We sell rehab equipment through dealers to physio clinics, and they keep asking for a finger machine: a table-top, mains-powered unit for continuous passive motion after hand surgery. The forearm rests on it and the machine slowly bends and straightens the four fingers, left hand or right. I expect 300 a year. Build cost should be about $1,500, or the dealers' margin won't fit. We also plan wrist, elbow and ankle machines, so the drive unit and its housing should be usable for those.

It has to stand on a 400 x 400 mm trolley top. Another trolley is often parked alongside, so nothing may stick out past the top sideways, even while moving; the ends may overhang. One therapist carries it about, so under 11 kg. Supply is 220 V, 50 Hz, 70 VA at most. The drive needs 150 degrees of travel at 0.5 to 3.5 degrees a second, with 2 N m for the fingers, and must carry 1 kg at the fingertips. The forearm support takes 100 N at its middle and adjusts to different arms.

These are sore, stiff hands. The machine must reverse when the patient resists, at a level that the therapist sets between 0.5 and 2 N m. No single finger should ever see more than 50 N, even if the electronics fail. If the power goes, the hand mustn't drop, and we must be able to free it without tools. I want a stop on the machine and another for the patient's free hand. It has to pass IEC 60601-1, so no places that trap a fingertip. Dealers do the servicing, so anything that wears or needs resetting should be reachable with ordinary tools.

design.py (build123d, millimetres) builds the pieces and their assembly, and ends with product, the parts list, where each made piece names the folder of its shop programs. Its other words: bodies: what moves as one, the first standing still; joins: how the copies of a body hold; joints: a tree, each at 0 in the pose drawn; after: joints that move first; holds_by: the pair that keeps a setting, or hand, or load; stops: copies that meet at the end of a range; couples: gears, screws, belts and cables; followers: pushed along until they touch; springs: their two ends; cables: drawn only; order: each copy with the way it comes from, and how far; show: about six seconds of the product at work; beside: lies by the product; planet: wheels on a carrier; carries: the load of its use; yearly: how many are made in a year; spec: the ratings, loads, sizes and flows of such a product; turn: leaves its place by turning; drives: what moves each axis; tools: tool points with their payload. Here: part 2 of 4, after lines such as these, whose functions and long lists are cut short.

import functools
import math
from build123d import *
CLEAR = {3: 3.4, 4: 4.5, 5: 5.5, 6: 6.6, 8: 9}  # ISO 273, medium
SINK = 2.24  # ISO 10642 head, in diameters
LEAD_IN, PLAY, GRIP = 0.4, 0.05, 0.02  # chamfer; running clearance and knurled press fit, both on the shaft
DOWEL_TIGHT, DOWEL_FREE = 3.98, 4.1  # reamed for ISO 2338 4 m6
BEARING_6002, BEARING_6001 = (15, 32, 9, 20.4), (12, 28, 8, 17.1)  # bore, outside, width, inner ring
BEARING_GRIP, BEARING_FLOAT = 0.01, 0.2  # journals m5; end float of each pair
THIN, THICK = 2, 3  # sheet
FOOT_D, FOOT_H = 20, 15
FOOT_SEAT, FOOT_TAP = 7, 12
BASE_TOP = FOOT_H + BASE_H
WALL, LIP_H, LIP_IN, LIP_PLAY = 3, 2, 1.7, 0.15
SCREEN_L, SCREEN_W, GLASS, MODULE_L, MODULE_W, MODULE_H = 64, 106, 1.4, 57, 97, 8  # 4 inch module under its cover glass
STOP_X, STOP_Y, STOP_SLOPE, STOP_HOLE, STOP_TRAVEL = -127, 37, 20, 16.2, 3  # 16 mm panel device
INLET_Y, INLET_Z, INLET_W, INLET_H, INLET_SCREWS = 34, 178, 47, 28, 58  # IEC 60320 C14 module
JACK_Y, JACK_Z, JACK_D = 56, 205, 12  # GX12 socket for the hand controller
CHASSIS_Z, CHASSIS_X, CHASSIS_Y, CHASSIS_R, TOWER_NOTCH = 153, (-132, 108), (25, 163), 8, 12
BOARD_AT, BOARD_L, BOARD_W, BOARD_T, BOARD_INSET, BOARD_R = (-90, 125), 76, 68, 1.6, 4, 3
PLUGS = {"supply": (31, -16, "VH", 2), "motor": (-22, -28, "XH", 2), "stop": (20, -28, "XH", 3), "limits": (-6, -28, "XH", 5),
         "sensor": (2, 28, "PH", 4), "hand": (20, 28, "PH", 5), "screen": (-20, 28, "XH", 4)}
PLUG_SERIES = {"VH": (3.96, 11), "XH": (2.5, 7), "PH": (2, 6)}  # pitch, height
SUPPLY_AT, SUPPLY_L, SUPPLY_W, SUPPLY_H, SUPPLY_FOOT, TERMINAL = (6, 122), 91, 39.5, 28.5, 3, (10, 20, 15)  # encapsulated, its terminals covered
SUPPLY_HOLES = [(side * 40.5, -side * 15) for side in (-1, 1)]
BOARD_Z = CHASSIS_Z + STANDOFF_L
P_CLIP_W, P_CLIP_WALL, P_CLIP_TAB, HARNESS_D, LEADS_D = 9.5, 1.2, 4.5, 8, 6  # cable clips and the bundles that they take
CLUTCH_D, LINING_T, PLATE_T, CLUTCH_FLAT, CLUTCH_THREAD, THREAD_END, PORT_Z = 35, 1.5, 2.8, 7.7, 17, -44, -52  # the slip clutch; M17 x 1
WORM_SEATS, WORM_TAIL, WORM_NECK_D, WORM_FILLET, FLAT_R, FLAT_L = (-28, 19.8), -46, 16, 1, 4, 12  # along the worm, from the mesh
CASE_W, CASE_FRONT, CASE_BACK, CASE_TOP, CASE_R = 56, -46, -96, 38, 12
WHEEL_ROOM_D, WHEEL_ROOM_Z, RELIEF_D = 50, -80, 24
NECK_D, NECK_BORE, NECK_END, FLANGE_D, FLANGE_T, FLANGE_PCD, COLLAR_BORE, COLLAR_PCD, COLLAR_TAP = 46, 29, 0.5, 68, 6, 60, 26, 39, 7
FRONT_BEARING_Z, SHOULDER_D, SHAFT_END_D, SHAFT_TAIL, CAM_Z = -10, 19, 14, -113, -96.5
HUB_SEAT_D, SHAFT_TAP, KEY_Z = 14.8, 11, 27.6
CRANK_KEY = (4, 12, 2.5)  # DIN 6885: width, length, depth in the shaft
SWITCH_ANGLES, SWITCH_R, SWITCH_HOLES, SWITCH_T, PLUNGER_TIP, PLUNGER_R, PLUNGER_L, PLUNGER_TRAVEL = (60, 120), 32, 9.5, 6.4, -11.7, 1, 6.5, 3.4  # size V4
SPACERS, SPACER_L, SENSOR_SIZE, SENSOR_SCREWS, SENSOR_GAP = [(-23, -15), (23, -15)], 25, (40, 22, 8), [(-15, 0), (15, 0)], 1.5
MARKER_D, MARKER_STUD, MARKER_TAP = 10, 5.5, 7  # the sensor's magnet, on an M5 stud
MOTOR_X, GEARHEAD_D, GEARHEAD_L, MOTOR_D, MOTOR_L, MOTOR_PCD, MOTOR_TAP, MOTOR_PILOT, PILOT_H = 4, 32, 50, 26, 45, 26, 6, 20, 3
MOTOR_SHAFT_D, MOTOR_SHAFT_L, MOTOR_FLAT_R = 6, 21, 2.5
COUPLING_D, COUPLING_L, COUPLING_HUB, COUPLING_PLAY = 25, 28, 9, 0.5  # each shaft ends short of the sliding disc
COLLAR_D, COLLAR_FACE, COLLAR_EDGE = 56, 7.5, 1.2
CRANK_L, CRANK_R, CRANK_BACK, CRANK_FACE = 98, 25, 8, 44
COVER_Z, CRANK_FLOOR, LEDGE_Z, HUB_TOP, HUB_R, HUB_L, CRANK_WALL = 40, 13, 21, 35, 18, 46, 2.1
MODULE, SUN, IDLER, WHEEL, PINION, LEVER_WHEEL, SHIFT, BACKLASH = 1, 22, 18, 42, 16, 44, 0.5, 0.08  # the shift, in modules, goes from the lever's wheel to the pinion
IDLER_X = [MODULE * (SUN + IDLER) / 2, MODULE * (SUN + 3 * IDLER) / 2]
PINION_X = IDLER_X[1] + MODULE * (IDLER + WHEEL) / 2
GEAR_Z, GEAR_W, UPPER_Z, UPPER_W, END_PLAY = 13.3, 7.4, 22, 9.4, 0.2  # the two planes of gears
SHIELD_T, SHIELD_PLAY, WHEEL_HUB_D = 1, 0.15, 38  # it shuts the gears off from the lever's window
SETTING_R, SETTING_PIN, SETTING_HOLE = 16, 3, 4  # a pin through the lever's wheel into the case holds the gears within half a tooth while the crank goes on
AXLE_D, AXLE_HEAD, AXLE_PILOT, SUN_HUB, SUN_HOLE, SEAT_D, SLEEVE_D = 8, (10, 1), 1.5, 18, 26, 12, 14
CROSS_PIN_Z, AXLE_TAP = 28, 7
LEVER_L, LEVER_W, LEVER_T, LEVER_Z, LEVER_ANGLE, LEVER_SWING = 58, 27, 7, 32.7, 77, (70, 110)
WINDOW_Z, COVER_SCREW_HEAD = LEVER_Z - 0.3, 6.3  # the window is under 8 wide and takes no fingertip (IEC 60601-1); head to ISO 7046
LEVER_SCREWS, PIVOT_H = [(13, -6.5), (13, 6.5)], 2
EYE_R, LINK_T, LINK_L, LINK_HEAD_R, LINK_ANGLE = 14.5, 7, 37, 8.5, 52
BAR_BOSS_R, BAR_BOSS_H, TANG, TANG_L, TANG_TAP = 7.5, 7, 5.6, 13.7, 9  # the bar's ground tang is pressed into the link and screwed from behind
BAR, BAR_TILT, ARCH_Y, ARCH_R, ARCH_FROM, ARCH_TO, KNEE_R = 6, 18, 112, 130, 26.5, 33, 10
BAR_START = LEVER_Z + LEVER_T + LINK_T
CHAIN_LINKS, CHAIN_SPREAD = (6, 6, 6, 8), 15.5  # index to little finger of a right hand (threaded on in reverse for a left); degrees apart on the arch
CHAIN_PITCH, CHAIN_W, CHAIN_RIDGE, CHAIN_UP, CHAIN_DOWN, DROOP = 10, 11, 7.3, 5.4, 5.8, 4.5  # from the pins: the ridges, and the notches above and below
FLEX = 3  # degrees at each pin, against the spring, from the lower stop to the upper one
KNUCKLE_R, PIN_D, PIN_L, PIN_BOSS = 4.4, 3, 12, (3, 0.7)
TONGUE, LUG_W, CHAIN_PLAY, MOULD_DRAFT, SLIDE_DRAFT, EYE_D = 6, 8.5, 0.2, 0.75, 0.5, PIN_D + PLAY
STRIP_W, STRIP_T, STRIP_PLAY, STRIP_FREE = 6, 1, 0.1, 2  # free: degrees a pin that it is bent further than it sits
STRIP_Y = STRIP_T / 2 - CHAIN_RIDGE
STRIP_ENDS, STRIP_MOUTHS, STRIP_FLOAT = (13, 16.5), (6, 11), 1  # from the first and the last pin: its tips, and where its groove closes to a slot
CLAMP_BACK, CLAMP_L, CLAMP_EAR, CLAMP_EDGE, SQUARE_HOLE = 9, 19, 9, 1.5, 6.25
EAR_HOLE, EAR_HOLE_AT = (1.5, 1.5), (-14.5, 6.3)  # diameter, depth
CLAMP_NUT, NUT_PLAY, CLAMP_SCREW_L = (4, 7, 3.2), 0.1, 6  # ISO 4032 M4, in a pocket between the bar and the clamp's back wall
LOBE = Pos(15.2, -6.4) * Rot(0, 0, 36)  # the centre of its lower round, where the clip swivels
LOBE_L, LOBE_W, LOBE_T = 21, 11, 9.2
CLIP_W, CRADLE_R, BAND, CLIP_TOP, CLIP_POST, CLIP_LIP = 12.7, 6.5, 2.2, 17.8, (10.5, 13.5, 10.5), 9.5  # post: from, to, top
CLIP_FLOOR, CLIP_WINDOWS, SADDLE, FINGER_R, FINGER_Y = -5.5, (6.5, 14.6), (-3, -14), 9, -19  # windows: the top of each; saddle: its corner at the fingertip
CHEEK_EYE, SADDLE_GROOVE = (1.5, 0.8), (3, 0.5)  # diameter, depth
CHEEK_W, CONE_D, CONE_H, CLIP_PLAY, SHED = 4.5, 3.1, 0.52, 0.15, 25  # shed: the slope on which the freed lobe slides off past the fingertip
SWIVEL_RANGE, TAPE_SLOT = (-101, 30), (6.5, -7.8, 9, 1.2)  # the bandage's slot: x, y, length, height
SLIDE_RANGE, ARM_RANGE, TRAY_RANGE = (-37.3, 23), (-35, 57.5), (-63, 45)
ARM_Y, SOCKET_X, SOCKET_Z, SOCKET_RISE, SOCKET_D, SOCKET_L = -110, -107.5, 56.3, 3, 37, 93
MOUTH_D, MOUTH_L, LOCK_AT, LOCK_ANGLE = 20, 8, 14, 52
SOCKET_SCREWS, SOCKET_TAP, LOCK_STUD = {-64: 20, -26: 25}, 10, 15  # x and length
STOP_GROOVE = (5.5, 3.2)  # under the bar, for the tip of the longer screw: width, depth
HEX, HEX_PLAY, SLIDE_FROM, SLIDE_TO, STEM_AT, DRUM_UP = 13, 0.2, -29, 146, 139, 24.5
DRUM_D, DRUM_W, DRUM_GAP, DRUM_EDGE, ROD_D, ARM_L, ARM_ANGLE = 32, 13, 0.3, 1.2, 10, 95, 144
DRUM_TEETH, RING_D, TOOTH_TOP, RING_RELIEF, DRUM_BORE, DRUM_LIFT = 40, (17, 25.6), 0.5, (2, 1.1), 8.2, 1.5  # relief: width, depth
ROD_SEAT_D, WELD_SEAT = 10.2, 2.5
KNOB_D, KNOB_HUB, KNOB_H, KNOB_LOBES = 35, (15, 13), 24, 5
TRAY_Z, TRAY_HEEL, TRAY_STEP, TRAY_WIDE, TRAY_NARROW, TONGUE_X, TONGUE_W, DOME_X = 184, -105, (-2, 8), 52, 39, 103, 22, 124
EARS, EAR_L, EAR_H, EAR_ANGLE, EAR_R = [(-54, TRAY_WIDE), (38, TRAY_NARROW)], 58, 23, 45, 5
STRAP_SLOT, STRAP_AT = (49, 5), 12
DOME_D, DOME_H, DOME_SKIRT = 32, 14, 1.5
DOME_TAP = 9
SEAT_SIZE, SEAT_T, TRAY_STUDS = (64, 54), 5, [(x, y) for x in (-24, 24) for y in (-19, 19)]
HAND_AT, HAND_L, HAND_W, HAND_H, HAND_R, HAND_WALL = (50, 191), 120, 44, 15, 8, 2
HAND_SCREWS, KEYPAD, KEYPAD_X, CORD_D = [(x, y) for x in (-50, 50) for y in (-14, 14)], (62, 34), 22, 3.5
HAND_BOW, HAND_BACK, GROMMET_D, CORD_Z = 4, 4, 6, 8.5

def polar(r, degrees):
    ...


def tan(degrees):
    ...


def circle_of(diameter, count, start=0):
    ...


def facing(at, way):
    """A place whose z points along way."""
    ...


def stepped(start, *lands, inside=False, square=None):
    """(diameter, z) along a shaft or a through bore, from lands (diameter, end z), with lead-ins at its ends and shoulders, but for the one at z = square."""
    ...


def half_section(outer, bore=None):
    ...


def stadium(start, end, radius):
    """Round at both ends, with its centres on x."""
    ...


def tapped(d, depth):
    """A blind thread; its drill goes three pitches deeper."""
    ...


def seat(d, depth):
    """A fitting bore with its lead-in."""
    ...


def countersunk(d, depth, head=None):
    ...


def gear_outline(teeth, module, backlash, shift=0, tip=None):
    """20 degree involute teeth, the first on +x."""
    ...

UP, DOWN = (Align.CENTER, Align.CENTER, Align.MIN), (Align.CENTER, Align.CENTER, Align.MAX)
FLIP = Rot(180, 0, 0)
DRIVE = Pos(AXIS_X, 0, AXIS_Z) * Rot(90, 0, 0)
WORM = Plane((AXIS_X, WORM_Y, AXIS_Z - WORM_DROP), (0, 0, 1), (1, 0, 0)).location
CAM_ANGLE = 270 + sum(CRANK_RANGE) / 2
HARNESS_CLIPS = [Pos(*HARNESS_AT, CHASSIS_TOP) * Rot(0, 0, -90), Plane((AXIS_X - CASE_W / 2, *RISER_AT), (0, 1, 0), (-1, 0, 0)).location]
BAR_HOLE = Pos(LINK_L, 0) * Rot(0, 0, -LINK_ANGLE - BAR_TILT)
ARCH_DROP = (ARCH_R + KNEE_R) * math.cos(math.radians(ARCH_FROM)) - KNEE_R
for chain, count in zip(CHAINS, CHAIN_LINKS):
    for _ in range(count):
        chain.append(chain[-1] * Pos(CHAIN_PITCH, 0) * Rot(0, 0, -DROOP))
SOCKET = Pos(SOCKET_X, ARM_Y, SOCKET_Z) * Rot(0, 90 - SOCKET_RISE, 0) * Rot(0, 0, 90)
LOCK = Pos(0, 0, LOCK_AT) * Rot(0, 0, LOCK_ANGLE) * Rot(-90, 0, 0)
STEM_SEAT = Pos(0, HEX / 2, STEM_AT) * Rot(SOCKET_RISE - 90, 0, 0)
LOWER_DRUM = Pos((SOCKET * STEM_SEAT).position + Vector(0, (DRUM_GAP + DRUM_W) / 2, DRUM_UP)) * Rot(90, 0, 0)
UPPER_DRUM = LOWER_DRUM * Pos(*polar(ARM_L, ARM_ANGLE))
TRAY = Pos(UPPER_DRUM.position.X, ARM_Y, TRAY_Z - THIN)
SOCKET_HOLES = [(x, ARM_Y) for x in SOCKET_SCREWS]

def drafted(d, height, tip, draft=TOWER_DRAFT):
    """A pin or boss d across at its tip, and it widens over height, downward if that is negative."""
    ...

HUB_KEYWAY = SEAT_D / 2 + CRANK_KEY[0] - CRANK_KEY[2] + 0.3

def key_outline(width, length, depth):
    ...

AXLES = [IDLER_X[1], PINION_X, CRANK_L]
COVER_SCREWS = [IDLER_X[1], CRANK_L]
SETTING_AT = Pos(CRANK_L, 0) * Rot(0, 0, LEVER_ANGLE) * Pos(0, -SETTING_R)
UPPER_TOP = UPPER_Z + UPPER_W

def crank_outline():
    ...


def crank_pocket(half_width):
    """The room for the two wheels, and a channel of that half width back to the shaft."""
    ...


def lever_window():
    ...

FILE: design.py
def make_crank_case():
    with BuildPart() as part:
        extrude(Pos(0, 0, CRANK_BACK) * crank_outline(), COVER_Z - CRANK_BACK)
        for room, z in ((crank_pocket(SUN_HOLE / 2), CRANK_FLOOR), (crank_pocket(HUB_R), LEDGE_Z), (lever_window(), WINDOW_Z)):
            extrude(Pos(0, 0, z) * room, COVER_Z - z, (0, 0, 1), mode=Mode.SUBTRACT)
        with Locations(Pos(0, 0, CRANK_BACK) * FLIP):
            seat(SUN_HOLE - 1, CRANK_FLOOR - CRANK_BACK)
        with Locations(SETTING_AT * Pos(0, 0, CRANK_FLOOR)):
            Hole(SETTING_PIN / 2, SETTING_PIN)
        with Locations(*[Pos(x, 0, CRANK_BACK) * FLIP for x in (IDLER_X[0], *AXLES)]):
            Hole(AXLE_D / 2, CRANK_FLOOR - CRANK_BACK)
            Hole(AXLE_HEAD[0] / 2 + 0.5, AXLE_HEAD[1])
        with Locations(facing((IDLER_X[0], 0, CROSS_PIN_Z), (0, 1, 0))):
            Hole(DOWEL_TIGHT / 2)
    return part.part


def make_crank_cover():
    with BuildPart() as part:
        extrude(crank_outline(), CRANK_FACE - COVER_Z)
        with Locations(*[Pos(x, 0) * FLIP for x in AXLES]):
            seat(AXLE_D, AXLE_PILOT)
        with Locations(*[(x, 0, CRANK_FACE - COVER_Z) for x in COVER_SCREWS]):
            countersunk(3, CRANK_FACE - COVER_Z, COVER_SCREW_HEAD)
    return part.part


def make_gear_shield():
    """It lies between the lever and its wheel and meets the hub, so that the grease stays in and threads stay out."""
    with BuildPart() as part:
        with BuildSketch():
            add(stadium(0, PINION_X, HUB_R - SHIELD_PLAY) + stadium(PINION_X, CRANK_L, CRANK_R - CRANK_WALL - SHIELD_PLAY))
            split(bisect_by=Plane.YZ.offset(HUB_L + SHIELD_PLAY))
            for x, d in ((PINION_X, SEAT_D), (CRANK_L, WHEEL_HUB_D)):
                with Locations((x, 0)):
                    Circle(d / 2 + SHIELD_PLAY, mode=Mode.SUBTRACT)
        extrude(amount=SHIELD_T)
    return part.part


def hub_outline():
    with BuildSketch() as sketch:
        Circle(HUB_R - PLAY / 2)
        Rectangle(HUB_L, 2 * HUB_R - PLAY, align=(Align.MIN, Align.CENTER))
        fillet(sketch.vertices().group_by(Axis.X)[-1], 4)
    return sketch.sketch


def make_crank_hub():
    with BuildPart() as part:
        extrude(hub_outline(), HUB_TOP - LEDGE_Z)
        with Locations(FLIP):
            seat(SEAT_D, HUB_TOP - LEDGE_Z)
            with Locations((IDLER_X[1], 0)):
                seat(AXLE_D, HUB_TOP - LEDGE_Z)
        Box(HUB_KEYWAY, CRANK_KEY[0], HUB_TOP, align=(Align.MIN, Align.CENTER, Align.MIN), mode=Mode.SUBTRACT)
        with Locations(facing((IDLER_X[0], 0, CROSS_PIN_Z - LEDGE_Z), (0, 1, 0))):
            Hole(DOWEL_FREE / 2)
    return part.part


def axle_profile(end):
    head = CRANK_BACK + AXLE_HEAD[1]
    return [(AXLE_HEAD[0], CRANK_BACK), (AXLE_HEAD[0], head), (AXLE_D + GRIP, head), (AXLE_D + GRIP, CRANK_FLOOR - 0.3), (AXLE_D - PLAY, CRANK_FLOOR), (AXLE_D - PLAY, end - LEAD_IN), (AXLE_D - PLAY - 2 * LEAD_IN, end)]


AXLE_OUTER, STUD_OUTER = axle_profile(COVER_Z + AXLE_PILOT), axle_profile(LEDGE_Z - END_PLAY)


def make_gear_axle():
    with BuildPart() as part:
        revolve(half_section(AXLE_OUTER), Axis.Z)
        with Locations((0, 0, COVER_Z + AXLE_PILOT)):
            tapped(3, AXLE_TAP)
    return part.part


def make_idler_stud():
    with BuildPart() as part:
        revolve(half_section(STUD_OUTER), Axis.Z)
    return part.part


def gear_blank(teeth, start, end, bore, below=(), above=(), shift=0):
    """Teeth, where they start and end, the outer and inner profiles, and the shift; below is (z, lands) and above the lands of its hubs."""
    outer = stepped(*(below or [start]), (MODULE * (teeth + 2 + 2 * shift), end), *above)
    return teeth, start, end, outer, stepped(outer[0][1], (bore, outer[-1][1]), inside=True), shift


SUN_BLANK = gear_blank(SUN, GEAR_Z, GEAR_Z + GEAR_W - 2 * BEARING_FLOAT, HUB_SEAT_D + 0.2, (NECK_END + 0.5, (SUN_HUB + GRIP, COLLAR_FACE), (MODULE * (SUN - 2.5) - 0.2, GEAR_Z)))
IDLER_BLANK = gear_blank(IDLER, GEAR_Z, GEAR_Z + GEAR_W, AXLE_D)
REDUCTION_BLANK = gear_blank(WHEEL, GEAR_Z, GEAR_Z + GEAR_W, SEAT_D)
PINION_BLANK = gear_blank(PINION, UPPER_Z, UPPER_TOP, AXLE_D, (CRANK_FLOOR + 0.1, (SEAT_D + GRIP, GEAR_Z + GEAR_W), (SLEEVE_D, UPPER_Z)), [(SEAT_D, COVER_Z - 0.1)], SHIFT)
LEVER_WHEEL_BLANK = gear_blank(LEVER_WHEEL, UPPER_Z, UPPER_TOP, SEAT_D, above=[(WHEEL_HUB_D, LEVER_Z)], shift=-SHIFT)
SLEEVE_OUTER = stepped(CRANK_FLOOR + 0.1, (SLEEVE_D, UPPER_Z), (SEAT_D + GRIP, COVER_Z - 0.1))
SLEEVE_BORE = stepped(CRANK_FLOOR + 0.1, (AXLE_D, COVER_Z - 0.1), inside=True)


def spur_gear(teeth, start, end, outer, bore, shift):
    with BuildPart() as part:
        revolve(Rot(0, 0, 180 / teeth) * half_section(outer, bore), Axis.Z)
        with BuildSketch(Plane.XY.offset(start)):
            Circle(MODULE * (teeth / 2 + 2))
            add(gear_outline(teeth, MODULE, BACKLASH, shift), mode=Mode.SUBTRACT)
        extrude(amount=end - start, mode=Mode.SUBTRACT)
    return part.part


def make_sun_gear():
    return spur_gear(*SUN_BLANK)


def make_idler():
    return spur_gear(*IDLER_BLANK)


def make_reduction_wheel():
    return spur_gear(*REDUCTION_BLANK)


def make_pinion():
    return spur_gear(*PINION_BLANK)


def make_lever_wheel():
    with BuildPart() as part:
        add(spur_gear(*LEVER_WHEEL_BLANK))
        with Locations(*LEVER_SCREWS):
            Hole(2)
        with Locations((0, -SETTING_R)):
            Hole(SETTING_HOLE / 2)
    return part.part


def make_lever_sleeve():
    with BuildPart() as part:
        revolve(half_section(SLEEVE_OUTER, SLEEVE_BORE), Axis.Z)
    return part.part


def lever_outline():
    return stadium(0, LEVER_L, LEVER_W / 2)


def make_lever():
    with BuildPart() as part:
        extrude(lever_outline(), LEVER_T)
        with Locations((0, 0, LEVER_T)):
            seat(SEAT_D, LEVER_T)
            with Locations(*LEVER_SCREWS):
                countersunk(4, LEVER_T)
            with Locations((LEVER_L, 0)):
                seat(SEAT_D, PIVOT_H + 0.3)
                Hole(CLEAR[6] / 2)
    return part.part


def link_outline():
    flank = math.degrees(math.acos((EYE_R - LINK_HEAD_R) / LINK_L))
    with BuildSketch() as sketch:
        with BuildLine():
            eye = ThreePointArc(*(polar(EYE_R, a) for a in (flank, 180, -flank)))
            head = ThreePointArc(*(Vector(LINK_L, 0) + Vector(*polar(LINK_HEAD_R, a)) for a in (-flank, 0, flank)))
            Line(eye @ 1, head @ 0)
            Line(head @ 1, eye @ 0)
        make_face()
    return sketch.sketch


def make_bar_link():
    with BuildPart() as part:
        extrude(link_outline(), LINK_T, (0, 0, 1))
        Cylinder((SEAT_D - PLAY) / 2, PIVOT_H, align=DOWN)
        Hole(3)
        with Locations(BAR_HOLE):
            Cylinder(BAR_BOSS_R, BAR_BOSS_H, align=DOWN)
            Box(TANG, TANG, 2 * (LINK_T + BAR_BOSS_H), mode=Mode.SUBTRACT)
    return part.part


TANG_END = facing((BAR_START - TANG_L, 0, 0), (-1, 0, 0))


def bar_outline():
    knee_x = ARCH_Y - polar(ARCH_R + KNEE_R, ARCH_FROM)[1]
    with BuildSketch() as sketch:
        with BuildLine():
            sides = []
            for off in (-BAR / 2, BAR / 2):
                straight = Line((BAR_START - TANG_L, off), (knee_x, off))
                CenterArc((knee_x, KNEE_R), KNEE_R - off, -90, ARCH_FROM)
                sides.append((straight @ 0, CenterArc((ARCH_Y, -ARCH_DROP), ARCH_R + off, 90 - ARCH_TO, ARCH_FROM + ARCH_TO) @ 0))
            for ends in zip(*sides):
                Line(*ends)
        make_face()
    return sketch.sketch


def make_finger_bar():
    with BuildPart() as part:
        extrude(bar_outline(), BAR / 2, both=True)
        with BuildSketch(Plane.YZ.offset(BAR_START)):
            Rectangle(2 * BAR, 2 * BAR)
            Rectangle(TANG + GRIP, TANG + GRIP, mode=Mode.SUBTRACT)
        extrude(amount=-TANG_L, mode=Mode.SUBTRACT)
        with Locations(TANG_END):
            tapped(3, TANG_TAP)
    return part.part


# ---- Chains: x toward the fingertip, z along the pins
def stop_faces(x, side, top=CHAIN_UP, bottom=CHAIN_DOWN):
    """The end of a link at its pin, from the bottom up; side is +1 where the link lies toward +x."""
    return [(x + side * bottom * tan(DROOP / 2), -bottom), (x, 0), (x - side * top * tan((DROOP - FLEX) / 2), top)]


def moulded(face, width=CHAIN_W):
    """Drawn both ways from the parting at z = 0."""
    half = Solid.extrude_taper(face, (0, 0, width / 2), MOULD_DRAFT)
    return half + half.mirror(Plane.XY)


def polygon(corners):
    return Face(Wire.make_polygon(corners))


def stop_lugs(x, side):
    """They carry both stop faces on to the height of the ridges, between the notches of the cheeks."""
    middle = x + side * CHAIN_PITCH / 2
    return moulded(polygon([(middle, -CHAIN_RIDGE), (middle, CHAIN_RIDGE), *stop_faces(x, side, CHAIN_RIDGE, CHAIN_RIDGE)[::-1]][::side]), LUG_W)


def fork_slot(x):
    """The room for the next link's tongue."""
    r = KNUCKLE_R + CHAIN_PLAY
    with BuildPart() as part:
        with BuildSketch(), Locations((x + 20, 0)):
            SlotCenterToCenter(40, 2 * r)
        extrude(amount=TONGUE, both=True)
        with BuildSketch(Plane.XZ), Locations((x - r, 0)):
            half = (TONGUE + CHAIN_PLAY) / 2
            Polygon((0, -half), (60, -half - 60 * tan(MOULD_DRAFT)), (60, half + 60 * tan(MOULD_DRAFT)), (0, half), align=None)
        extrude(amount=2 * r, both=True, mode=Mode.INTERSECT)
    return part.part


def fork(x):
    """Cheeks, pin bosses and slot at x."""
    for side in (Location(), FLIP):
        with Locations(Pos(x, 0) * side):
            Cone(KNUCKLE_R, KNUCKLE_R - CHAIN_W / 2 * tan(MOULD_DRAFT), CHAIN_W / 2, align=UP)
            Cone(PIN_BOSS[0] + 0.4, PIN_BOSS[0], CHAIN_W / 2 + PIN_BOSS[1], align=UP)
    add(fork_slot(x), mode=Mode.SUBTRACT)


def tongue():
    """The eye at the origin, and the room for the cheeks beside it."""
    for side in (Location(), FLIP):
        with Locations(side):
            Cone(KNUCKLE_R, KNUCKLE_R - 0.05, TONGUE / 2, align=UP)
            with Locations((0, 0, TONGUE / 2)):
                Cone(KNUCKLE_R + CHAIN_PLAY, KNUCKLE_R + CHAIN_PLAY + 0.1, CHAIN_W / 2, align=UP, mode=Mode.SUBTRACT)


def coring(x, y, d, width=CHAIN_W):
    """A blind hole from the far side, which keeps the walls even"""
    return drafted(d, width - 1, (x, y, 2 - width / 2), MOULD_DRAFT)


def strip_way(tip, mouth, end):
    """The room for the spring strip along x: a slot from tip to mouth, then a groove that is open below; both widen toward end."""
    with BuildPart() as part:
        for start, height in {tip: STRIP_T + STRIP_PLAY, mouth: 4 * STRIP_T}.items():
            grow = abs(start - tip) * tan(SLIDE_DRAFT)
            with BuildSketch(Plane((start, STRIP_Y + STRIP_T / 2 + grow, 0), (0, -1, 0), (end - start, 0, 0))):
                Rectangle(height, STRIP_W + STRIP_PLAY + 2 * grow, align=(Align.MIN, Align.CENTER))
            extrude(amount=abs(end - start), taper=-SLIDE_DRAFT)
    return part.part


LINK_CORING = coring(CHAIN_PITCH / 2, 4.8, 2)
END_CORINGS = [coring(x, y, d, LOBE_T) for x, y, d in ((9, 2, 5), (13.3, -2, 3.4), (7.2, -3, 2.8))]
LINK_WAY = strip_way(-1, -1, 4 * CHAIN_PITCH)
CLAMP_WAY, END_WAY = (strip_way(side * (tip + STRIP_FLOAT), side * mouth, -side * 4 * CHAIN_PITCH) for side, tip, mouth in zip((-1, 1), STRIP_ENDS, STRIP_MOUTHS))


def link_moulding():
    """Its pin holes are drilled afterwards, so that no weld line crosses an eye."""
    upper, lower = ([(CHAIN_PITCH * (0.5 + side * k), side * CHAIN_RIDGE) for k in (0.1, -0.1)] for side in (1, -1))
    with BuildPart() as part:
        add([moulded(polygon(stop_faces(CHAIN_PITCH, -1) + upper + stop_faces(0, 1)[::-1] + lower)), stop_lugs(0, 1), stop_lugs(CHAIN_PITCH, -1)])
        fork(CHAIN_PITCH)
        tongue()
        add([LINK_CORING, LINK_WAY], mode=Mode.SUBTRACT)
    return part.part


def make_chain_link():
    with BuildPart() as part:
        add(link_moulding())
        Hole(EYE_D / 2)
        with Locations((CHAIN_PITCH, 0)):
            Hole(PIN_D / 2)
    return part.part


CLAMP_SCREW = facing((-CLAMP_BACK - BAR / 2, 0, 0), (-1, 0, 0))  # at its tip
NUT_SEAT = Plane((-CLAMP_BACK - SQUARE_HOLE / 2 - CLAMP_NUT[2] - 2 * NUT_PLAY, 0, 0), (0, 0, 1), (1, 0, 0)).location


def bar_hole():
    with BuildPart() as part:
        with BuildSketch(), Locations((-CLAMP_BACK, 0)):
            Rectangle(SQUARE_HOLE, SQUARE_HOLE)
        extrude(amount=CHAIN_W / 2, both=True, taper=-MOULD_DRAFT)
    return part.part


def nut_pocket():
    """The nut drops in from the far side, and the set screw presses it against the back wall."""
    flats = CLAMP_NUT[1] + NUT_PLAY
    with BuildPart() as part:
        with BuildSketch(Plane(NUT_SEAT)):
            RegularPolygon(flats / 2, 6, major_radius=False)
            Polygon(*[(x, side * (flats / 2 + x * tan(MOULD_DRAFT))) for x, side in ((0, -1), (CHAIN_W, -1), (CHAIN_W, 1), (0, 1))], align=None)
        extrude(amount=CLAMP_NUT[2] + 2 * NUT_PLAY)
    return part.part


def clamp_moulding():
    def ear(side, root):
        return [(-2, side * CHAIN_RIDGE), (2 - root, side * CHAIN_RIDGE), (-root, side * CLAMP_EAR), (CLAMP_EDGE - CLAMP_L, side * CLAMP_EAR), (-CLAMP_L, side * (CLAMP_EAR - CLAMP_EDGE))][::side]

    with BuildPart() as part:
        add([moulded(polygon(stop_faces(0, -1) + ear(1, CLAMP_BACK + BAR / 2) + ear(-1, STRIP_MOUTHS[0]))), stop_lugs(0, -1)])
        fork(0)
        add([bar_hole(), nut_pocket(), CLAMP_WAY], mode=Mode.SUBTRACT)
        with Locations(CLAMP_SCREW):
            Cylinder(CLAMP_NUT[0] / 2 + NUT_PLAY, CLAMP_L, align=UP, mode=Mode.SUBTRACT)
        with Locations(*[(EAR_HOLE_AT[0], i * EAR_HOLE_AT[1], j * CHAIN_W / 2) for i in (-1, 1) for j in (-1, 1)]):
            Hole(EAR_HOLE[0] / 2, EAR_HOLE[1])
    return part.part


def make_chain_clamp():
    with BuildPart() as part:
        add(clamp_moulding())
        Hole(PIN_D / 2)
    return part.part


STRIP_R = CHAIN_PITCH / 2 / tan(DROOP / 2) + STRIP_Y
STRIP_TAILS = [end - CHAIN_PITCH / 2 for end in STRIP_ENDS]


def chain_spring(links):
    """As it lies in the chain, from the clamp's pin."""
    bend = (links + 1) * DROOP
    with BuildPart() as part:
        with BuildLine():
            arc = CenterArc((-CHAIN_PITCH / 2, STRIP_Y - STRIP_R), STRIP_R, 90, -bend)
            PolarLine(arc @ 0, STRIP_TAILS[0], 180)
            PolarLine(arc @ 1, STRIP_TAILS[1], -bend)
        with BuildSketch(Plane.YZ.offset(-STRIP_ENDS[0])), Locations((STRIP_Y, 0)):
            Rectangle(STRIP_T, STRIP_W)
        sweep()
    return part.part


def make_chain_spring():
    return chain_spring(CHAIN_LINKS[0])


def make_long_chain_spring():
    return chain_spring(CHAIN_LINKS[-1])


def end_moulding():
    """The lobe lies along its own y, and the finger toward -y."""
    with BuildPart() as part:
        add(moulded(polygon([(CHAIN_PITCH, -CHAIN_RIDGE), (CHAIN_PITCH, 0), (6, CHAIN_UP), *stop_faces(0, 1, CHAIN_DOWN, CHAIN_RIDGE)[::-1]]), LOBE_T))
        with Locations(LOBE):
            add(moulded(Rot(0, 0, 90) * stadium(0, LOBE_L - LOBE_W, LOBE_W / 2).face(), LOBE_T))
            with Locations(*[side * Pos(0, 0, LOBE_T / 2) for side in (Location(), FLIP)]):
                Cone(CONE_D / 2 - CONE_H, CONE_D / 2, CONE_H, align=DOWN, mode=Mode.SUBTRACT)
        tongue()
        add([*END_CORINGS, END_WAY], mode=Mode.SUBTRACT)
    return part.part


def make_chain_end():
    with BuildPart() as part:
        add(end_moulding())
        Hole(EYE_D / 2)
    return part.part


def clip_hollow():
    """The room for the lobe between the cheeks, and the hollow of the finger saddle; both open toward -x."""
    slit, far, half = (CRADLE_R + BAND + CLIP_POST[0]) / 2, -CLIP_TOP, LOBE_T / 2 + CLIP_PLAY
    knee = polar(CRADLE_R, SHED - 90)
    with BuildPart() as part:
        with BuildSketch():
            Polygon((far, knee[1] + (far - knee[0]) * tan(SHED)), knee, (slit, CLIP_FLOOR), (slit, CLIP_WINDOWS[1]), (far, CLIP_WINDOWS[1] + (slit - far) * tan(MOULD_DRAFT)), align=None)
        extrude(amount=CLIP_W, both=True)
        with BuildSketch(Plane.XZ):
            Polygon(*[(x, side * (half - x * tan(SLIDE_DRAFT))) for x, side in ((far, -1), (slit, -1), (slit, 1), (far, 1))], align=None)
        extrude(amount=CLIP_TOP, both=True, mode=Mode.INTERSECT)
        length = CLIP_POST[1] + 1 - far
        for y, r in ((FINGER_Y, FINGER_R), (FINGER_Y + FINGER_R + SADDLE_GROOVE[1] - SADDLE_GROOVE[0] / 2, SADDLE_GROOVE[0] / 2)):
            with Locations(facing((far + length, y, 0), (-1, 0, 0))):
                Cone(r, r + length * tan(MOULD_DRAFT), length, align=UP)
    return part.part


def clip_window():
    """The window in the post, and the way through it to the cones; both open toward +x."""
    half, sill = LOBE_T / 2 + CLIP_PLAY, CLIP_FLOOR + 0.2
    with BuildPart() as part:
        for x, y, height in ((0, 0, CONE_D + 0.2), (CRADLE_R + BAND + 0.2, (sill + CLIP_WINDOWS[0]) / 2, CLIP_WINDOWS[0] - sill)):
            with BuildSketch(Plane.YZ.offset(x)), Locations((y, 0)):
                Rectangle(height, 2 * (half + x * tan(SLIDE_DRAFT)))
            extrude(amount=CLIP_TOP - x, taper=-SLIDE_DRAFT)
    return part.part


def make_finger_clip():
    """About the swivel. The fingertip ends flush with the saddle's corner, and its bandage runs through the slot above it."""
    outer, (post_from, post_to, post_top) = CRADLE_R + BAND, CLIP_POST
    lip = [Vector(*polar(r, 235)) + Vector(*polar(length, 145)) for r, length in ((outer - 0.4, -2), (outer - 0.4, CLIP_LIP - 1.5), (CRADLE_R, CLIP_LIP))]
    with BuildSketch() as outline:
        with BuildLine():
            cradle = CenterArc((0, 0), CRADLE_R, 235, 125)
            Polyline(cradle @ 1, (CRADLE_R, CLIP_TOP), (outer + 1, CLIP_TOP), (outer + 1, CLIP_WINDOWS[1] + 0.5), (outer, CLIP_WINDOWS[1] - 0.5), (outer, CLIP_FLOOR + 1), (post_from, CLIP_FLOOR + 1),
                     (post_from, post_top), (post_to, post_top), (post_to, FINGER_Y + FINGER_R - 0.5), (TAPE_SLOT[0], FINGER_Y + FINGER_R - 1), SADDLE, *lip, cradle @ 0)
        make_face()
        add(Rot(0, 0, SHED - 90) * stadium(0, CRADLE_R, CHEEK_W / 2))
        with Locations(TAPE_SLOT[:2]):
            SlotOverall(*TAPE_SLOT[2:], mode=Mode.SUBTRACT)
    with BuildPart() as part:
        add(moulded(outline.sketch.face(), CLIP_W))
        add([clip_hollow(), clip_window()], mode=Mode.SUBTRACT)
        with Locations(*[side * Pos(0, 0, LOBE_T / 2 + CLIP_PLAY - CONE_H) for side in (Location(), FLIP)]):
            Cone(CONE_D / 2 - CONE_H, CONE_D / 2 + PLAY, CONE_H + PLAY, align=UP)
        with Locations(*[side * Pos(0, 0, CLIP_W / 2) for side in (Location(), FLIP)]):
            Hole(CHEEK_EYE[0] / 2, CHEEK_EYE[1])
    return part.part


# ---- Forearm support
SOCKET_OUTER = stepped(0, (SOCKET_D, SOCKET_L))
SOCKET_INNER = stepped(0, (MOUTH_D, MOUTH_L), (HEX + HEX_PLAY, SOCKET_L), inside=True)
SOCKET_SOLE = SOCKET.inverse() * Pos(0, 0, BASE_TOP)


def make_socket():
    with BuildPart() as part:
        revolve(half_section(SOCKET_OUTER, SOCKET_INNER), Axis.Z)
        with BuildSketch():
            RegularPolygon((HEX + HEX_PLAY) / 2, 6, major_radius=False)
        extrude(amount=SOCKET_L, mode=Mode.SUBTRACT)
        split(bisect_by=Plane(SOCKET_SOLE), keep=Keep.TOP)
        with Locations(*[SOCKET_SOLE * Pos(x, y) for x, y in SOCKET_HOLES]):
            Hole(2.5, SOCKET_TAP + 3)
        with Locations(LOCK):
            Cylinder(4, SOCKET_D, align=UP, mode=Mode.SUBTRACT)
    return part.part


def slide_groove():
    """Its end meets the screw at the forward end of the slide's range; at the other end the drum meets the socket first."""
    screw = (SOCKET.inverse() * Pos(*SOCKET_HOLES[1], SOCKET_Z)).position.Z
    start, end = screw - SLIDE_RANGE[1] + (STOP_GROOVE[0] - 5) / 2, screw - SLIDE_RANGE[0] + 1
    return Plane((0, -HEX / 2, 0), (0, 0, 1), (0, 1, 0)) * stadium(start, end, STOP_GROOVE[0] / 2)


def make_slide_bar():
    with BuildPart() as part:
        with BuildSketch(Plane.XY.offset(SLIDE_FROM)):
            RegularPolygon(HEX / 2, 6, major_radius=False)
        extrude(amount=SLIDE_TO - SLIDE_FROM)
        with Locations(STEM_SEAT):
            Hole(ROD_SEAT_D / 2, WELD_SEAT)
        extrude(slide_groove(), STOP_GROOVE[1], (0, 1, 0), mode=Mode.SUBTRACT)
    return part.part


# A drum is two halves with a ring of radial teeth (Hirth, 60 degrees), which mesh about z = 0.
DRUM_BACK = -DRUM_GAP / 2 - DRUM_W
DRUM_OUTER = [(DRUM_D - 2 * DRUM_EDGE, DRUM_BACK), (DRUM_D, DRUM_BACK + DRUM_EDGE), (DRUM_D, -DRUM_GAP / 2 - 0.2), (DRUM_D - 0.4, -DRUM_GAP / 2), (RING_D[1] + 1, -DRUM_GAP / 2), (RING_D[1] + 1, TOOTH_TOP)]
DRUM_SEAT = facing((DRUM_D / 2, 0, DRUM_BACK + DRUM_W / 2), (1, 0, 0))
TOOTH_STEP = 360 / DRUM_TEETH
ROOT_SLOPE = polar(1, TOOTH_STEP / 4)[1] / tan(30)
GROOVE_ENDS = [(r, -r * ROOT_SLOPE - 0.01) for r in (RING_D[0] / 2 - 1, RING_D[1] / 2 + 0.7)]  # r, z of a groove's root
SEAT_R = DRUM_D / 2 - WELD_SEAT
ROD_L, SLIDE_STEM_L, TRAY_STEM_L = ARM_L - 2 * SEAT_R, DRUM_UP - SEAT_R + WELD_SEAT, round(TRAY.position.Z - UPPER_DRUM.position.Z - SEAT_R - 0.5, 1)

def drum_half(bore):
    (r0, z0), (r1, z1) = GROOVE_ENDS
    groove = Solid.extrude(Face(Wire.make_polygon([(r0, 0, z0), *[(r0, side * 1.5 * tan(30), z0 + 1.5) for side in (-1, 1)]])), (r1 - r0, 0, z1 - z0))
    with BuildPart() as part:
        revolve(Rot(0, 0, 180 - TOOTH_STEP / 4) * half_section(DRUM_OUTER), Axis.Z)
        with BuildSketch(Plane.XY.offset(-RING_RELIEF[1])):
            Circle(RING_D[1] / 2 + RING_RELIEF[0])
            Circle(RING_D[1] / 2, mode=Mode.SUBTRACT)
            Circle(RING_D[0] / 2)
        extrude(amount=DRUM_W, mode=Mode.SUBTRACT)
        add([Rot(0, 0, (k + 0.25) * TOOTH_STEP) * groove for k in range(DRUM_TEETH)], mode=Mode.SUBTRACT)
        Hole(bore / 2)
        with Locations(DRUM_SEAT):
            Hole(ROD_SEAT_D / 2, WELD_SEAT)
    return part.part


def make_front_drum():
    return drum_half(DRUM_BORE)


def make_back_drum():
    return drum_half(8)


def rod_profile(length):
    return stepped(0, (ROD_D, length))


def round_rod(length):
    with BuildPart() as part:
        revolve(half_section(rod_profile(length)), Axis.Z)
    return part.part


def make_arm_rod():
    return round_rod(ROD_L)


def make_slide_stem():
    return round_rod(SLIDE_STEM_L)


def make_tray_stem():
    return round_rod(TRAY_STEM_L)


def make_tray_seat():
    with BuildPart() as part:
        with BuildSketch():
            RectangleRounded(*SEAT_SIZE, CHASSIS_R)
            Circle(ROD_SEAT_D / 2, mode=Mode.SUBTRACT)
            with Locations(*TRAY_STUDS):
                Circle(CLEAR[6] / 2, mode=Mode.SUBTRACT)
        extrude(amount=-SEAT_T)
    return part.part


def tray_outline():
    half = [(TRAY_HEEL, TRAY_WIDE), (TRAY_STEP[0], TRAY_WIDE), (TRAY_STEP[1], TRAY_NARROW), (EARS[1][0] + EAR_L / 2, TRAY_NARROW), (TONGUE_X, TONGUE_W / 2), (DOME_X + TONGUE_W / 2, TONGUE_W / 2)]
    with BuildSketch() as sketch:
        Polygon(*[(x, -y) for x, y in half], *half[::-1], align=None)
        columns = sketch.vertices().group_by(Axis.X)
        fillet([*columns[0], *columns[1], *columns[-2], *columns[-1]], EAR_R)
        with Locations((DOME_X, 0)):
            Circle(CLEAR[4] / 2, mode=Mode.SUBTRACT)
    return sketch.sketch


def ear_outline():
    with BuildSketch() as sketch:
        Rectangle(EAR_L, EAR_H, align=(Align.CENTER, Align.MIN))
        fillet(sketch.vertices().group_by(Axis.Y)[-1], EAR_R)
        with Locations((0, STRAP_AT)):
            RectangleRounded(*STRAP_SLOT, 2, mode=Mode.SUBTRACT)
    return sketch.sketch


def make_tray():
    with BuildPart() as part:
        extrude(tray_outline(), THIN, (0, 0, 1))
        for x, y in EARS:
            for side in (0, 180):
                root = Pos(x, 0) * Rot(0, 0, side) * Pos(0, y)
                revolve(root * Face.make_rect(EAR_L, THIN, Plane.XZ).moved(Pos(0, 0, THIN / 2)), Axis((0, 0, 2 * THIN), (1, 0, 0)).located(root), EAR_ANGLE)
                extrude(root * Pos(0, 0, 2 * THIN) * Rot(EAR_ANGLE, 0, 0) * Pos(0, 0, -2 * THIN) * ear_outline(), THIN)
    return part.part


DOME_R = (DOME_D ** 2 / 4 + (DOME_H - DOME_SKIRT) ** 2) / (2 * (DOME_H - DOME_SKIRT))


def make_palm_dome():
    with BuildPart() as part:
        with BuildSketch(Plane.XZ):
            with BuildLine():
                Polyline((0, DOME_H), (0, 0), (DOME_D / 2, 0), (DOME_D / 2, DOME_SKIRT))
                RadiusArc((0, DOME_H), (DOME_D / 2, DOME_SKIRT), DOME_R)
            make_face()
        revolve(axis=Axis.Z)
        tapped(4, DOME_TAP)
    return part.part


# ---- Hand controller
def controller_outline(inset=0):
    """The end away from the cord is bowed."""
    with BuildSketch() as sketch:
        with BuildLine():
            bow = ThreePointArc((HAND_BOW - HAND_L / 2, HAND_W / 2), (-HAND_L / 2, 0), (HAND_BOW - HAND_L / 2, -HAND_W / 2))
            Polyline(bow @ 1, (HAND_L / 2, -HAND_W / 2), (HAND_L / 2, HAND_W / 2), bow @ 0)
        make_face()
        fillet(sketch.vertices(), HAND_R)
        if inset:
            offset(amount=-inset)
    return sketch.sketch


def make_controller_case():
    with BuildPart() as part:
        extrude(controller_outline(), HAND_H)
        fillet(part.edges().group_by(Axis.Z)[-1], HAND_WALL)
        extrude(controller_outline(HAND_WALL), HAND_H - HAND_WALL, mode=Mode.SUBTRACT)
        with Locations(*[(x, y, HAND_BACK) for x, y in HAND_SCREWS]):
            Cylinder(3, HAND_H - HAND_WALL - HAND_BACK, align=UP)
            Hole(1.15, HAND_H - HAND_WALL - HAND_BACK)
        with BuildSketch(Plane.XY.offset(HAND_H)), Locations((KEYPAD_X, 0)):
            RectangleRounded(KEYPAD[0] + 0.6, KEYPAD[1] + 0.6, 4.3)
        extrude(amount=-0.6, mode=Mode.SUBTRACT)
        with Locations((KEYPAD_X, 0, HAND_H)):
            Box(7, 12, 3 * HAND_WALL, mode=Mode.SUBTRACT)
        with Locations(facing((HAND_L / 2, 0, CORD_Z), (1, 0, 0))):
            Hole(GROMMET_D / 2, HAND_WALL)
    return part.part


def make_controller_back():
    with BuildPart() as part:
        extrude(controller_outline(HAND_WALL + 0.3), HAND_BACK)
        with BuildSketch(Plane.XY.offset(HAND_WALL)):
            RectangleRounded(HAND_L - 32, HAND_W - 9, 3)
        extrude(amount=HAND_BACK, mode=Mode.SUBTRACT)
        with Locations(*HAND_SCREWS):
            Hole(1.6)
            Hole(3, 2.6)
    return part.part


# ---- Bought parts
HEADS = {"ISO4762": {4: (7, 4), 5: (8.5, 5), 6: (10, 6), 8: (13, 8)}, "ISO7380": {3: (5.7, 1.65), 4: (7.6, 2.2), 5: (9.5, 2.75), 6: (10.5, 3.3)},
         "ISO7045": {2: (4, 1.6), 3: (5.6, 2.4)}, "TAPPING": {2.9: (5.5, 2.4), 4.2: (8, 3.5)}}


@functools.cache
def make_screw(standard, d, length):
    with BuildPart() as part:
        Cylinder(d / 2, length, align=DOWN)
        top = 0
        if standard == "ISO10642":
            Cone(d / 2, SINK * d / 2, (SINK - 1) * d / 2, align=DOWN)
        elif standard in HEADS:
            across, top = HEADS[standard][d]
            Cylinder(across / 2, top, align=UP)
            fillet(part.edges().sort_by(Axis.Z)[-1], top * (0.1 if standard == "ISO4762" else 0.7))
        with BuildSketch(Plane.XY.offset(top)):
            RegularPolygon(0.3 * d, 6)
        extrude(amount=-0.4 * d, mode=Mode.SUBTRACT)
    return part.part


def make_cover_screw():
    with BuildPart() as part:
        Cylinder(1.5, 8, align=DOWN)
        Cone(1.5, COVER_SCREW_HEAD / 2, COVER_SCREW_HEAD / 2 - 1.5, align=DOWN)
        with BuildSketch(Plane.XZ):
            Polygon((-1.6, 0), (-0.5, -1.8), (0.5, -1.8), (1.6, 0), align=None)
        wing = extrude(amount=0.35, both=True, mode=Mode.PRIVATE)
        with PolarLocations(0, 2, angular_range=180):
            add(wing, mode=Mode.SUBTRACT)
    return part.part


@functools.cache
def make_ring(bore, outside, height, start=0):
    """Washers, linings, bearing rings, pins, studs and standoffs."""
    with BuildPart() as part:
        with BuildSketch(Plane.XY.offset(start)):
            Circle(outside / 2)
            if bore:
                Circle(bore / 2, mode=Mode.SUBTRACT)
        extrude(amount=height)
    return part.part


def make_inner_ring(bore, outside, width, split_d):
    return make_ring(bore, split_d, width)


def make_outer_ring(bore, outside, width, split_d):
    return make_ring(split_d + 0.2, outside, width)


@functools.cache
def make_nut(d, flats, height):
    with BuildPart() as part:
        with BuildSketch():
            RegularPolygon(flats / 2, 6, major_radius=False)
            Circle(d / 2, mode=Mode.SUBTRACT)
        extrude(amount=height)
    return part.part


def make_clinch_nut(d, across, height, shank_d, shank_l):
    with BuildPart() as part:
        Cylinder(across / 2, height, align=UP)
        Cylinder(shank_d / 2, shank_l, align=DOWN)
        Hole(d / 2)
    return part.part


def make_flange_nut():
    with BuildPart() as part:
        add(make_nut(4, 7, 4.5))
        Cylinder(5, 0.9, align=UP)
        Hole(2)
    return part.part


def make_weld_stud():
    with BuildPart() as part:
        Cylinder(2, 10, align=DOWN)
        Cylinder(2.75, 0.8, align=DOWN)
    return part.part


def make_disc_spring(bore, outside, thickness, height):
    with BuildPart() as part:
        revolve(half_section([(outside - 1, 0), (outside, 0), (outside, thickness)], [(bore, height - thickness), (bore, height), (bore + 1, height)]), Axis.Z)
    return part.part


def make_clutch_nut(outside, height):
    with BuildPart() as part:
        with BuildSketch():
            Circle(outside / 2)
            Circle(CLUTCH_THREAD / 2, mode=Mode.SUBTRACT)
            with PolarLocations(outside / 2, 4):
                Rectangle(4, 4, mode=Mode.SUBTRACT)
        extrude(amount=height)
    return part.part


def make_chain_pin():
    with BuildPart() as part:
        Cylinder(PIN_D / 2, PIN_L)
        with Locations((0, 0, PIN_L / 2)):
            Cylinder(PIN_D / 2 + 0.04, 2.5, align=DOWN)  # the knurl, which stands 0.04 proud
    return part.part


def make_key(width, length, depth):
    with BuildPart() as part:
        extrude(key_outline(width, length, depth), width)
    return part.part


def make_foot():
    with BuildPart() as part:
        Cone(FOOT_D / 2 + 0.5, FOOT_D / 2 - 0.5, FOOT_H, align=UP)
        fillet(part.edges().sort_by(Axis.Z)[-1], 1.5)
        Hole(CLEAR[5] / 2)
        with Locations((0, 0, FOOT_H)):
            Hole(5, FOOT_H - FOOT_SEAT)
    return part.part


def make_star_knob(stud, round_tip=False):
    with BuildPart() as part:
        Cylinder(KNOB_HUB[0] / 2, KNOB_HUB[1], align=UP)
        with BuildSketch(Plane.XY.offset(KNOB_HUB[1])) as star:
            Circle(KNOB_D / 2)
            with PolarLocations(KNOB_D / 2 + 2, KNOB_LOBES, 180 / KNOB_LOBES):
                Circle(9.3, mode=Mode.SUBTRACT)
            fillet(star.vertices(), 1.3)
        extrude(amount=KNOB_H - KNOB_HUB[1])
        fillet(part.faces().sort_by(Axis.Z)[-1].edges(), 1)
        Cylinder(4, stud - 4 * round_tip, align=DOWN)
        if round_tip:
            with Locations((0, 0, 4 - stud)):
                Sphere(4)
    return part.part


MOTOR_TAGS = [(0, side * 9, -GEARHEAD_L - MOTOR_L - 4) for side in (-1, 1)]
COUPLING_ENDS = [(-1, MOTOR_SHAFT_D, MOTOR_FLAT_R), (1, BEARING_6001[0], FLAT_R)]  # side, bore, flat of its shaft
COUPLING_SCREWS = (COUPLING_L - COUPLING_HUB) / 2


def make_gearmotor():
    with BuildPart() as part:
        Cylinder(GEARHEAD_D / 2, GEARHEAD_L, align=DOWN)
        Cylinder(MOTOR_PILOT / 2, PILOT_H, align=UP)
        with Locations((0, 0, -GEARHEAD_L)):
            Cylinder(MOTOR_D / 2, MOTOR_L, align=DOWN)
        fillet(part.edges().sort_by(Axis.Z)[0], 1)
        with Locations(*MOTOR_TAGS):
            Box(2.8, 0.5, 5, align=UP)
        Hole(MOTOR_SHAFT_D / 2 + PLAY, 15)
        with Locations(*circle_of(MOTOR_PCD, 4, 45)):
            Hole(1.5, MOTOR_TAP)
    return part.part


def make_gearmotor_shaft():
    with BuildPart() as part:
        with Locations((0, 0, -14.9)):
            Cylinder(MOTOR_SHAFT_D / 2, MOTOR_SHAFT_L + 14.9, align=UP)
        with Locations((MOTOR_FLAT_R + 5, 0, MOTOR_SHAFT_L)):
            Box(10, 20, FLAT_L, align=DOWN, mode=Mode.SUBTRACT)
    return part.part


def make_coupling():
    """Two hubs and the solid disc that slides between them."""
    with BuildPart() as part:
        Cylinder(COUPLING_D / 2 - 0.3, COUPLING_L)
        for side, bore, _ in COUPLING_ENDS:
            with Locations((0, 0, side * COUPLING_SCREWS)):
                Cylinder(COUPLING_D / 2, COUPLING_HUB)
                Cylinder(bore / 2, COUPLING_HUB, mode=Mode.SUBTRACT)
                Cylinder(2, COUPLING_D, rotation=(0, 90, 0), align=UP, mode=Mode.SUBTRACT)
    return part.part


def make_limit_switch():
    """Its holes lie on x, its plunger points to -y."""
    with BuildPart() as part:
        with Locations((0, -2.2)):
            Box(19.8, 10.2, SWITCH_T, align=UP)
        with Locations((0, PLUNGER_TIP, SWITCH_T / 2)):
            Box(2.1, PLUNGER_L + PLUNGER_TRAVEL, 3.1, align=(Align.CENTER, Align.MIN, Align.CENTER), mode=Mode.SUBTRACT)
        with Locations(*[(x, 4.4, SWITCH_T / 2) for x in (-7.3, 7.3)]):
            Box(0.5, 3, 3.2)
        with GridLocations(SWITCH_HOLES, 0, 2, 1):
            Hole(1.2)
    return part.part


def make_switch_plunger():
    with BuildPart() as part:
        with BuildSketch(Plane.XY.offset(SWITCH_T / 2)), Locations((0, PLUNGER_TIP + PLUNGER_L / 2)):
            SlotOverall(PLUNGER_L, 2 * PLUNGER_R, rotation=90)
        extrude(amount=1.5, both=True)
    return part.part


def make_hex_spacer():
    with BuildPart() as part:
        with BuildSketch():
            RegularPolygon(2.75, 6, major_radius=False)
        extrude(amount=SPACER_L)
        Cylinder(1.5, 6, align=DOWN)
        with Locations((0, 0, SPACER_L)):
            Hole(1.5, 8)
    return part.part


SENSOR_PLUG = (0, 0, -SENSOR_SIZE[2] - 6)
MARKER_L = SHAFT_TAIL - (CASE_BACK - SPACER_L - THIN) - SENSOR_GAP


def make_angle_sensor():
    with BuildPart() as part:
        with BuildSketch():
            RectangleRounded(*SENSOR_SIZE[:2], 4)
        extrude(amount=-SENSOR_SIZE[2])
        with Locations(SENSOR_PLUG):
            Box(10, 4.5, 6, align=UP)
        with Locations(*SENSOR_SCREWS):
            Hole(1.5, 6)
    return part.part


def make_sensor_magnet():
    with BuildPart() as part:
        with BuildSketch():
            RegularPolygon(MARKER_D / 2, 6, major_radius=False)
        extrude(amount=-MARKER_L)
        Cylinder(2.5, MARKER_STUD, align=UP)
    return part.part


SUPPLY_PINS = {name: (end * SUPPLY_L / 2, y, 9) for name, end, y in (("live", 1, -4), ("neutral", 1, 4), ("plus", -1, -4), ("minus", -1, 4))}


def make_power_supply():
    with BuildPart() as part:
        with BuildSketch():
            RectangleRounded(SUPPLY_L, SUPPLY_W, 2)
        extrude(amount=SUPPLY_FOOT)
        Box(SUPPLY_L, *TERMINAL[1:], align=UP)
        Box(SUPPLY_L - 2 * TERMINAL[0], SUPPLY_W, SUPPLY_H, align=UP)
        fillet(part.edges().group_by(Axis.Z)[-1], 1.5)
        with Locations(*SUPPLY_HOLES):
            Hole(1.75)
    return part.part


def make_cable_clip(d):
    """A P-clip; the bundle runs along y, and the screw stands toward +x."""
    with BuildPart() as part:
        with BuildSketch(Plane.XZ):
            Rectangle(d / 2 + 2 * P_CLIP_TAB, 2 * P_CLIP_WALL, align=Align.MIN)
            with Locations((0, d / 2 + P_CLIP_WALL)):
                Circle(d / 2 + P_CLIP_WALL)
                Circle(d / 2, mode=Mode.SUBTRACT)
        extrude(amount=P_CLIP_W / 2, both=True)
        with Locations((d / 2 + P_CLIP_TAB, 0)):
            Hole(CLEAR[3] / 2)
    return part.part


INLET_TAGS = {name: (x, y, -27) for name, x, y in (("live", -6, -12), ("neutral", -6, 0), ("earth", 6, 14))}


def make_mains_inlet():
    with BuildPart() as part:
        with BuildSketch():
            RectangleRounded(INLET_H + 3, INLET_SCREWS + 10, 4)
        extrude(amount=2)
        with BuildSketch():
            RectangleRounded(INLET_H, INLET_W, 2)
        extrude(amount=-21)
        with BuildSketch(Plane.XY.offset(2)), Locations((0, 12)):
            Polygon((-12, -8), (12, -8), (12, 4), (8, 8), (-8, 8), (-12, 4), align=None)
        extrude(amount=-17, mode=Mode.SUBTRACT)
        with Locations(*[(x, y, -15) for x, y in ((-7, 10), (7, 10), (0, 14))]):
            Box(2, 4, 14, align=UP)
        with Locations((0, -16, 2), (0, -3, 0)):
            Box(19, 9, 3.5, align=UP)
        with Locations(*INLET_TAGS.values()):
            Box(4.8, 0.8, 6, align=UP)
        with Locations(*[(0, side * INLET_SCREWS / 2, 2) for side in (-1, 1)]):
            countersunk(3, 2)
    return part.part


def make_controller_socket():
    with BuildPart() as part:
        Cylinder(7.5, 2, align=UP)
        Cylinder(JACK_D / 2, 16)
        Cylinder(4, 13, align=DOWN)
        with Locations((0, 0, 8)):
            Hole(4.5, 6)
    return part.part


def make_controller_plug():
    with BuildPart() as part:
        revolve(half_section([(15, 2.5), (15, 12), (11, 12), (11, 24), (7, 30)]), Axis.Z)
        with BuildSketch(Plane.XY.offset(2.5)):
            Circle(JACK_D / 2)
            Circle(4.4, mode=Mode.SUBTRACT)
        extrude(amount=5.5, mode=Mode.SUBTRACT)
    return part.part


SCREEN_PLUG = (-15, 10, -GLASS - MODULE_H - 5)


def make_touchscreen():
    with BuildPart() as part:
        with BuildSketch():
            RectangleRounded(SCREEN_L, SCREEN_W, 1.5)
        extrude(amount=-GLASS)
        with BuildSketch():
            RectangleRounded(MODULE_L, MODULE_W, 1.5)
        extrude(amount=-GLASS - MODULE_H)
        with Locations(SCREEN_PLUG):
            Box(6, 12, 5, align=UP)
    return part.part


STOP_TAGS = [(0, side * 4, -27) for side in (-1, 1)]


def make_stop_switch():
    with BuildPart() as part:
        Cylinder(10, 8.5, align=UP)
        Cylinder(8, 12, align=DOWN)
        Cylinder(7.2, 23, align=DOWN)
        with Locations(*STOP_TAGS):
            Box(2.8, 0.5, 4, align=UP)
        with Locations((0, 0, 8.5)):
            Hole(9, 1 + STOP_TRAVEL)
    return part.part


def make_stop_button():
    with BuildPart() as part:
        with Locations((0, 0, 7.5)):
            Cylinder(8.9, 5.5, align=UP)
        with Locations((0, 0, 13)):
            Cylinder(12.2, 4.8, align=UP)
        fillet(part.edges().sort_by(Axis.Z)[-1], 1.5)
        with Locations((0, 0, 13)), PolarLocations(12.6, 30):
            Cylinder(0.9, 4.8, align=UP, mode=Mode.SUBTRACT)
        with Locations((0, 0, 17.8)):
            Cone(8, 9, 0.6, align=DOWN, mode=Mode.SUBTRACT)
    return part.part


def make_earth_lug():
    with BuildPart() as part:
        Cylinder(4, 0.8, align=UP)
        with Locations((7, 0)):
            Box(10, 3.5, 0.8, align=UP)
        with Locations((10, 0)):
            Box(6, 3.5, 3, align=UP)
        Hole(2.15)
    return part.part


def make_keypad():
    with BuildPart() as part:
        with BuildSketch():
            RectangleRounded(*KEYPAD, 4)
        extrude(amount=0.8)
        with GridLocations(26, 0, 2, 1):
            Cylinder(8, 1.4, align=UP)
        Box(6, 11, HAND_H - CORD_Z + 1, align=DOWN)
    return part.part


def make_grommet():
    with BuildPart() as part:
        revolve(half_section([(GROMMET_D + 1.5, -HAND_WALL - 1.5), (GROMMET_D + 1.5, -HAND_WALL), (GROMMET_D, -HAND_WALL), (GROMMET_D, 0), (GROMMET_D + 2, 0), (5, 10)]), Axis.Z)
        Hole(CORD_D / 2)
    return part.part


# ---- Mesh of the crank's gears, worked back from the lever
def meshing(angle, teeth, other):
    """The turn of a gear that lies toward -x of one that is turned by angle."""
    return ((180 - angle) * teeth / other + 180 / other) % (360 / other)


PINION_TURN = meshing(LEVER_ANGLE, LEVER_WHEEL, PINION)
IDLER_TURNS = [meshing(meshing(0, WHEEL, IDLER), IDLER, IDLER), meshing(0, WHEEL, IDLER)]
SUN_TURN = meshing(IDLER_TURNS[0], IDLER, SUN)
CAM = DRIVE * Pos(0, 0, CAM_Z) * Rot(0, 0, CAM_ANGLE)
RETAINERS = [WORM * end * Pos(0, 0, CASE_W / 2) for end in (FLIP, Location())]
WORM_BEARINGS = [WORM * Pos(0, 0, z) for z in WORM_SEATS]
SHAFT_BEARINGS = [DRIVE * Pos(0, 0, z) for z in (WHEEL_ROOM_Z - BEARING_6002[2], FRONT_BEARING_Z)]
DRUMS = [LOWER_DRUM, UPPER_DRUM]
FRONTS = [LOWER_DRUM * Rot(0, 0, -90) * FLIP, UPPER_DRUM * Rot(0, 0, 90) * FLIP]
BACKS = [LOWER_DRUM * Rot(0, 0, ARM_ANGLE), UPPER_DRUM * Rot(0, 0, ARM_ANGLE - 180)]
LOCK_KNOB = SOCKET * LOCK * Pos(0, 0, (HEX / 2 + 4) / math.cos(math.radians(60 - LOCK_ANGLE)) - 4 + LOCK_STUD)
STOP_WALL = WALL * math.cos(math.radians(STOP_SLOPE)) + 0.03
ALONG_X, ALONG_Y = Rot(0, 90, 0), Rot(-90, 0, 0)

# ---- Words for the product
def at(place, *point):
    return [round(v, 3) for v in (place * Pos(*point)).position]


def way(place, z=1):
    return [round(z * v, 5) for v in Plane(place).z_dir]


def copies(name, count):
    return [f"{name}-{k + 1}" for k in range(count)]


def made(name, material, finish, **more):
    return {name: {"folder": name.lower().replace(" ", "_"), "material": material, "finish": finish, **more}}


def thread(male, d, pitch, start, end):
    return {"male": male, "d": d, "pitch": pitch, "from": list(start), "to": list(end)}


def hinge(name, on, moves, place, **more):
    return {"name": name, "type": "hinge", "on": on, "moves": moves, "at": at(place, 0, 0, 0), "axis": way(place, -1), **more}


def put(names, source=None, travel=30, **more):
    names = [names] if isinstance(names, str) else names
    return {"put": names, "from": source, "travel": travel, **more} if source else {"put": names}


def group(name, *steps):
    return {"group": name, "steps": list(steps)}


def bearing(name, k):
    return [f"{name} bearing inner-{k}", f"{name} bearing outer-{k}"]


def cable(d, colour, *corners):
    """A lead along straight runs, bent round each corner."""
    points = [Vector(*p) for p in corners]
    through = []
    for k, (a, b) in enumerate(zip(points, points[1:])):
        run, first, last = b - a, k == 0, k == len(points) - 2
        bend = run.normalized() * min(5 * d, run.length * (0.9 if first or last else 0.48))
        through += [["frame", [round(v, 2) for v in p], [round(v, 3) for v in run.normalized()]] for p in (a if first else a + bend, b if last else b - bend)]
    return {"d": d, "finish": f"{colour} plastic", "through": through}


def plug(name, pole=None, z=0):
    """From a pole of a plug on the board, or from its middle, straight up to height z."""
    x, y, series, poles = PLUGS[name]
    pitch, height = PLUG_SERIES[series]
    x += BOARD_AT[0] + (0 if pole is None else (pole - (poles - 1) / 2) * pitch)
    return (x, BOARD_AT[1] + y, BOARD_Z + BOARD_T + height), (x, BOARD_AT[1] + y, z)


def clipped(place, d, lane, before, after):
    """The straight run through a cable clip, along its y; lane is the lead's place in the bundle."""
    return [at(place, lane[0], y, d / 2 + P_CLIP_WALL + lane[1]) for y in (before, after)]


def harness(lane, top):
    """Along the chassis between motor and supply, and up the gear case to top above its clip."""
    start, _ = clipped(HARNESS_CLIPS[0], HARNESS_D, lane, -18, 0)
    riser = clipped(HARNESS_CLIPS[1], HARNESS_D, (-lane[0], lane[1]), 16, -top)
    foot = (riser[0][0] - 4, start[1], start[2])
    return start, foot, (*foot[:2], start[2] + 24), *riser


def onto(place, point, reach):
    """The last run of a lead, which comes from reach along the part's z."""
    return at(place, point[0], point[1], point[2] + reach), at(place, *point)


ABOVE, BELOW, NEAR, FAR, NOSE, REAR = [0, 0, 1], [0, 0, -1], [0, -1, 0], [0, 1, 0], [-1, 0, 0], [1, 0, 0]
LIMIT_LANES = [[(side * 2.9, -1.4), (side * 1.9, -2.6)] for side in (-1, 1)]
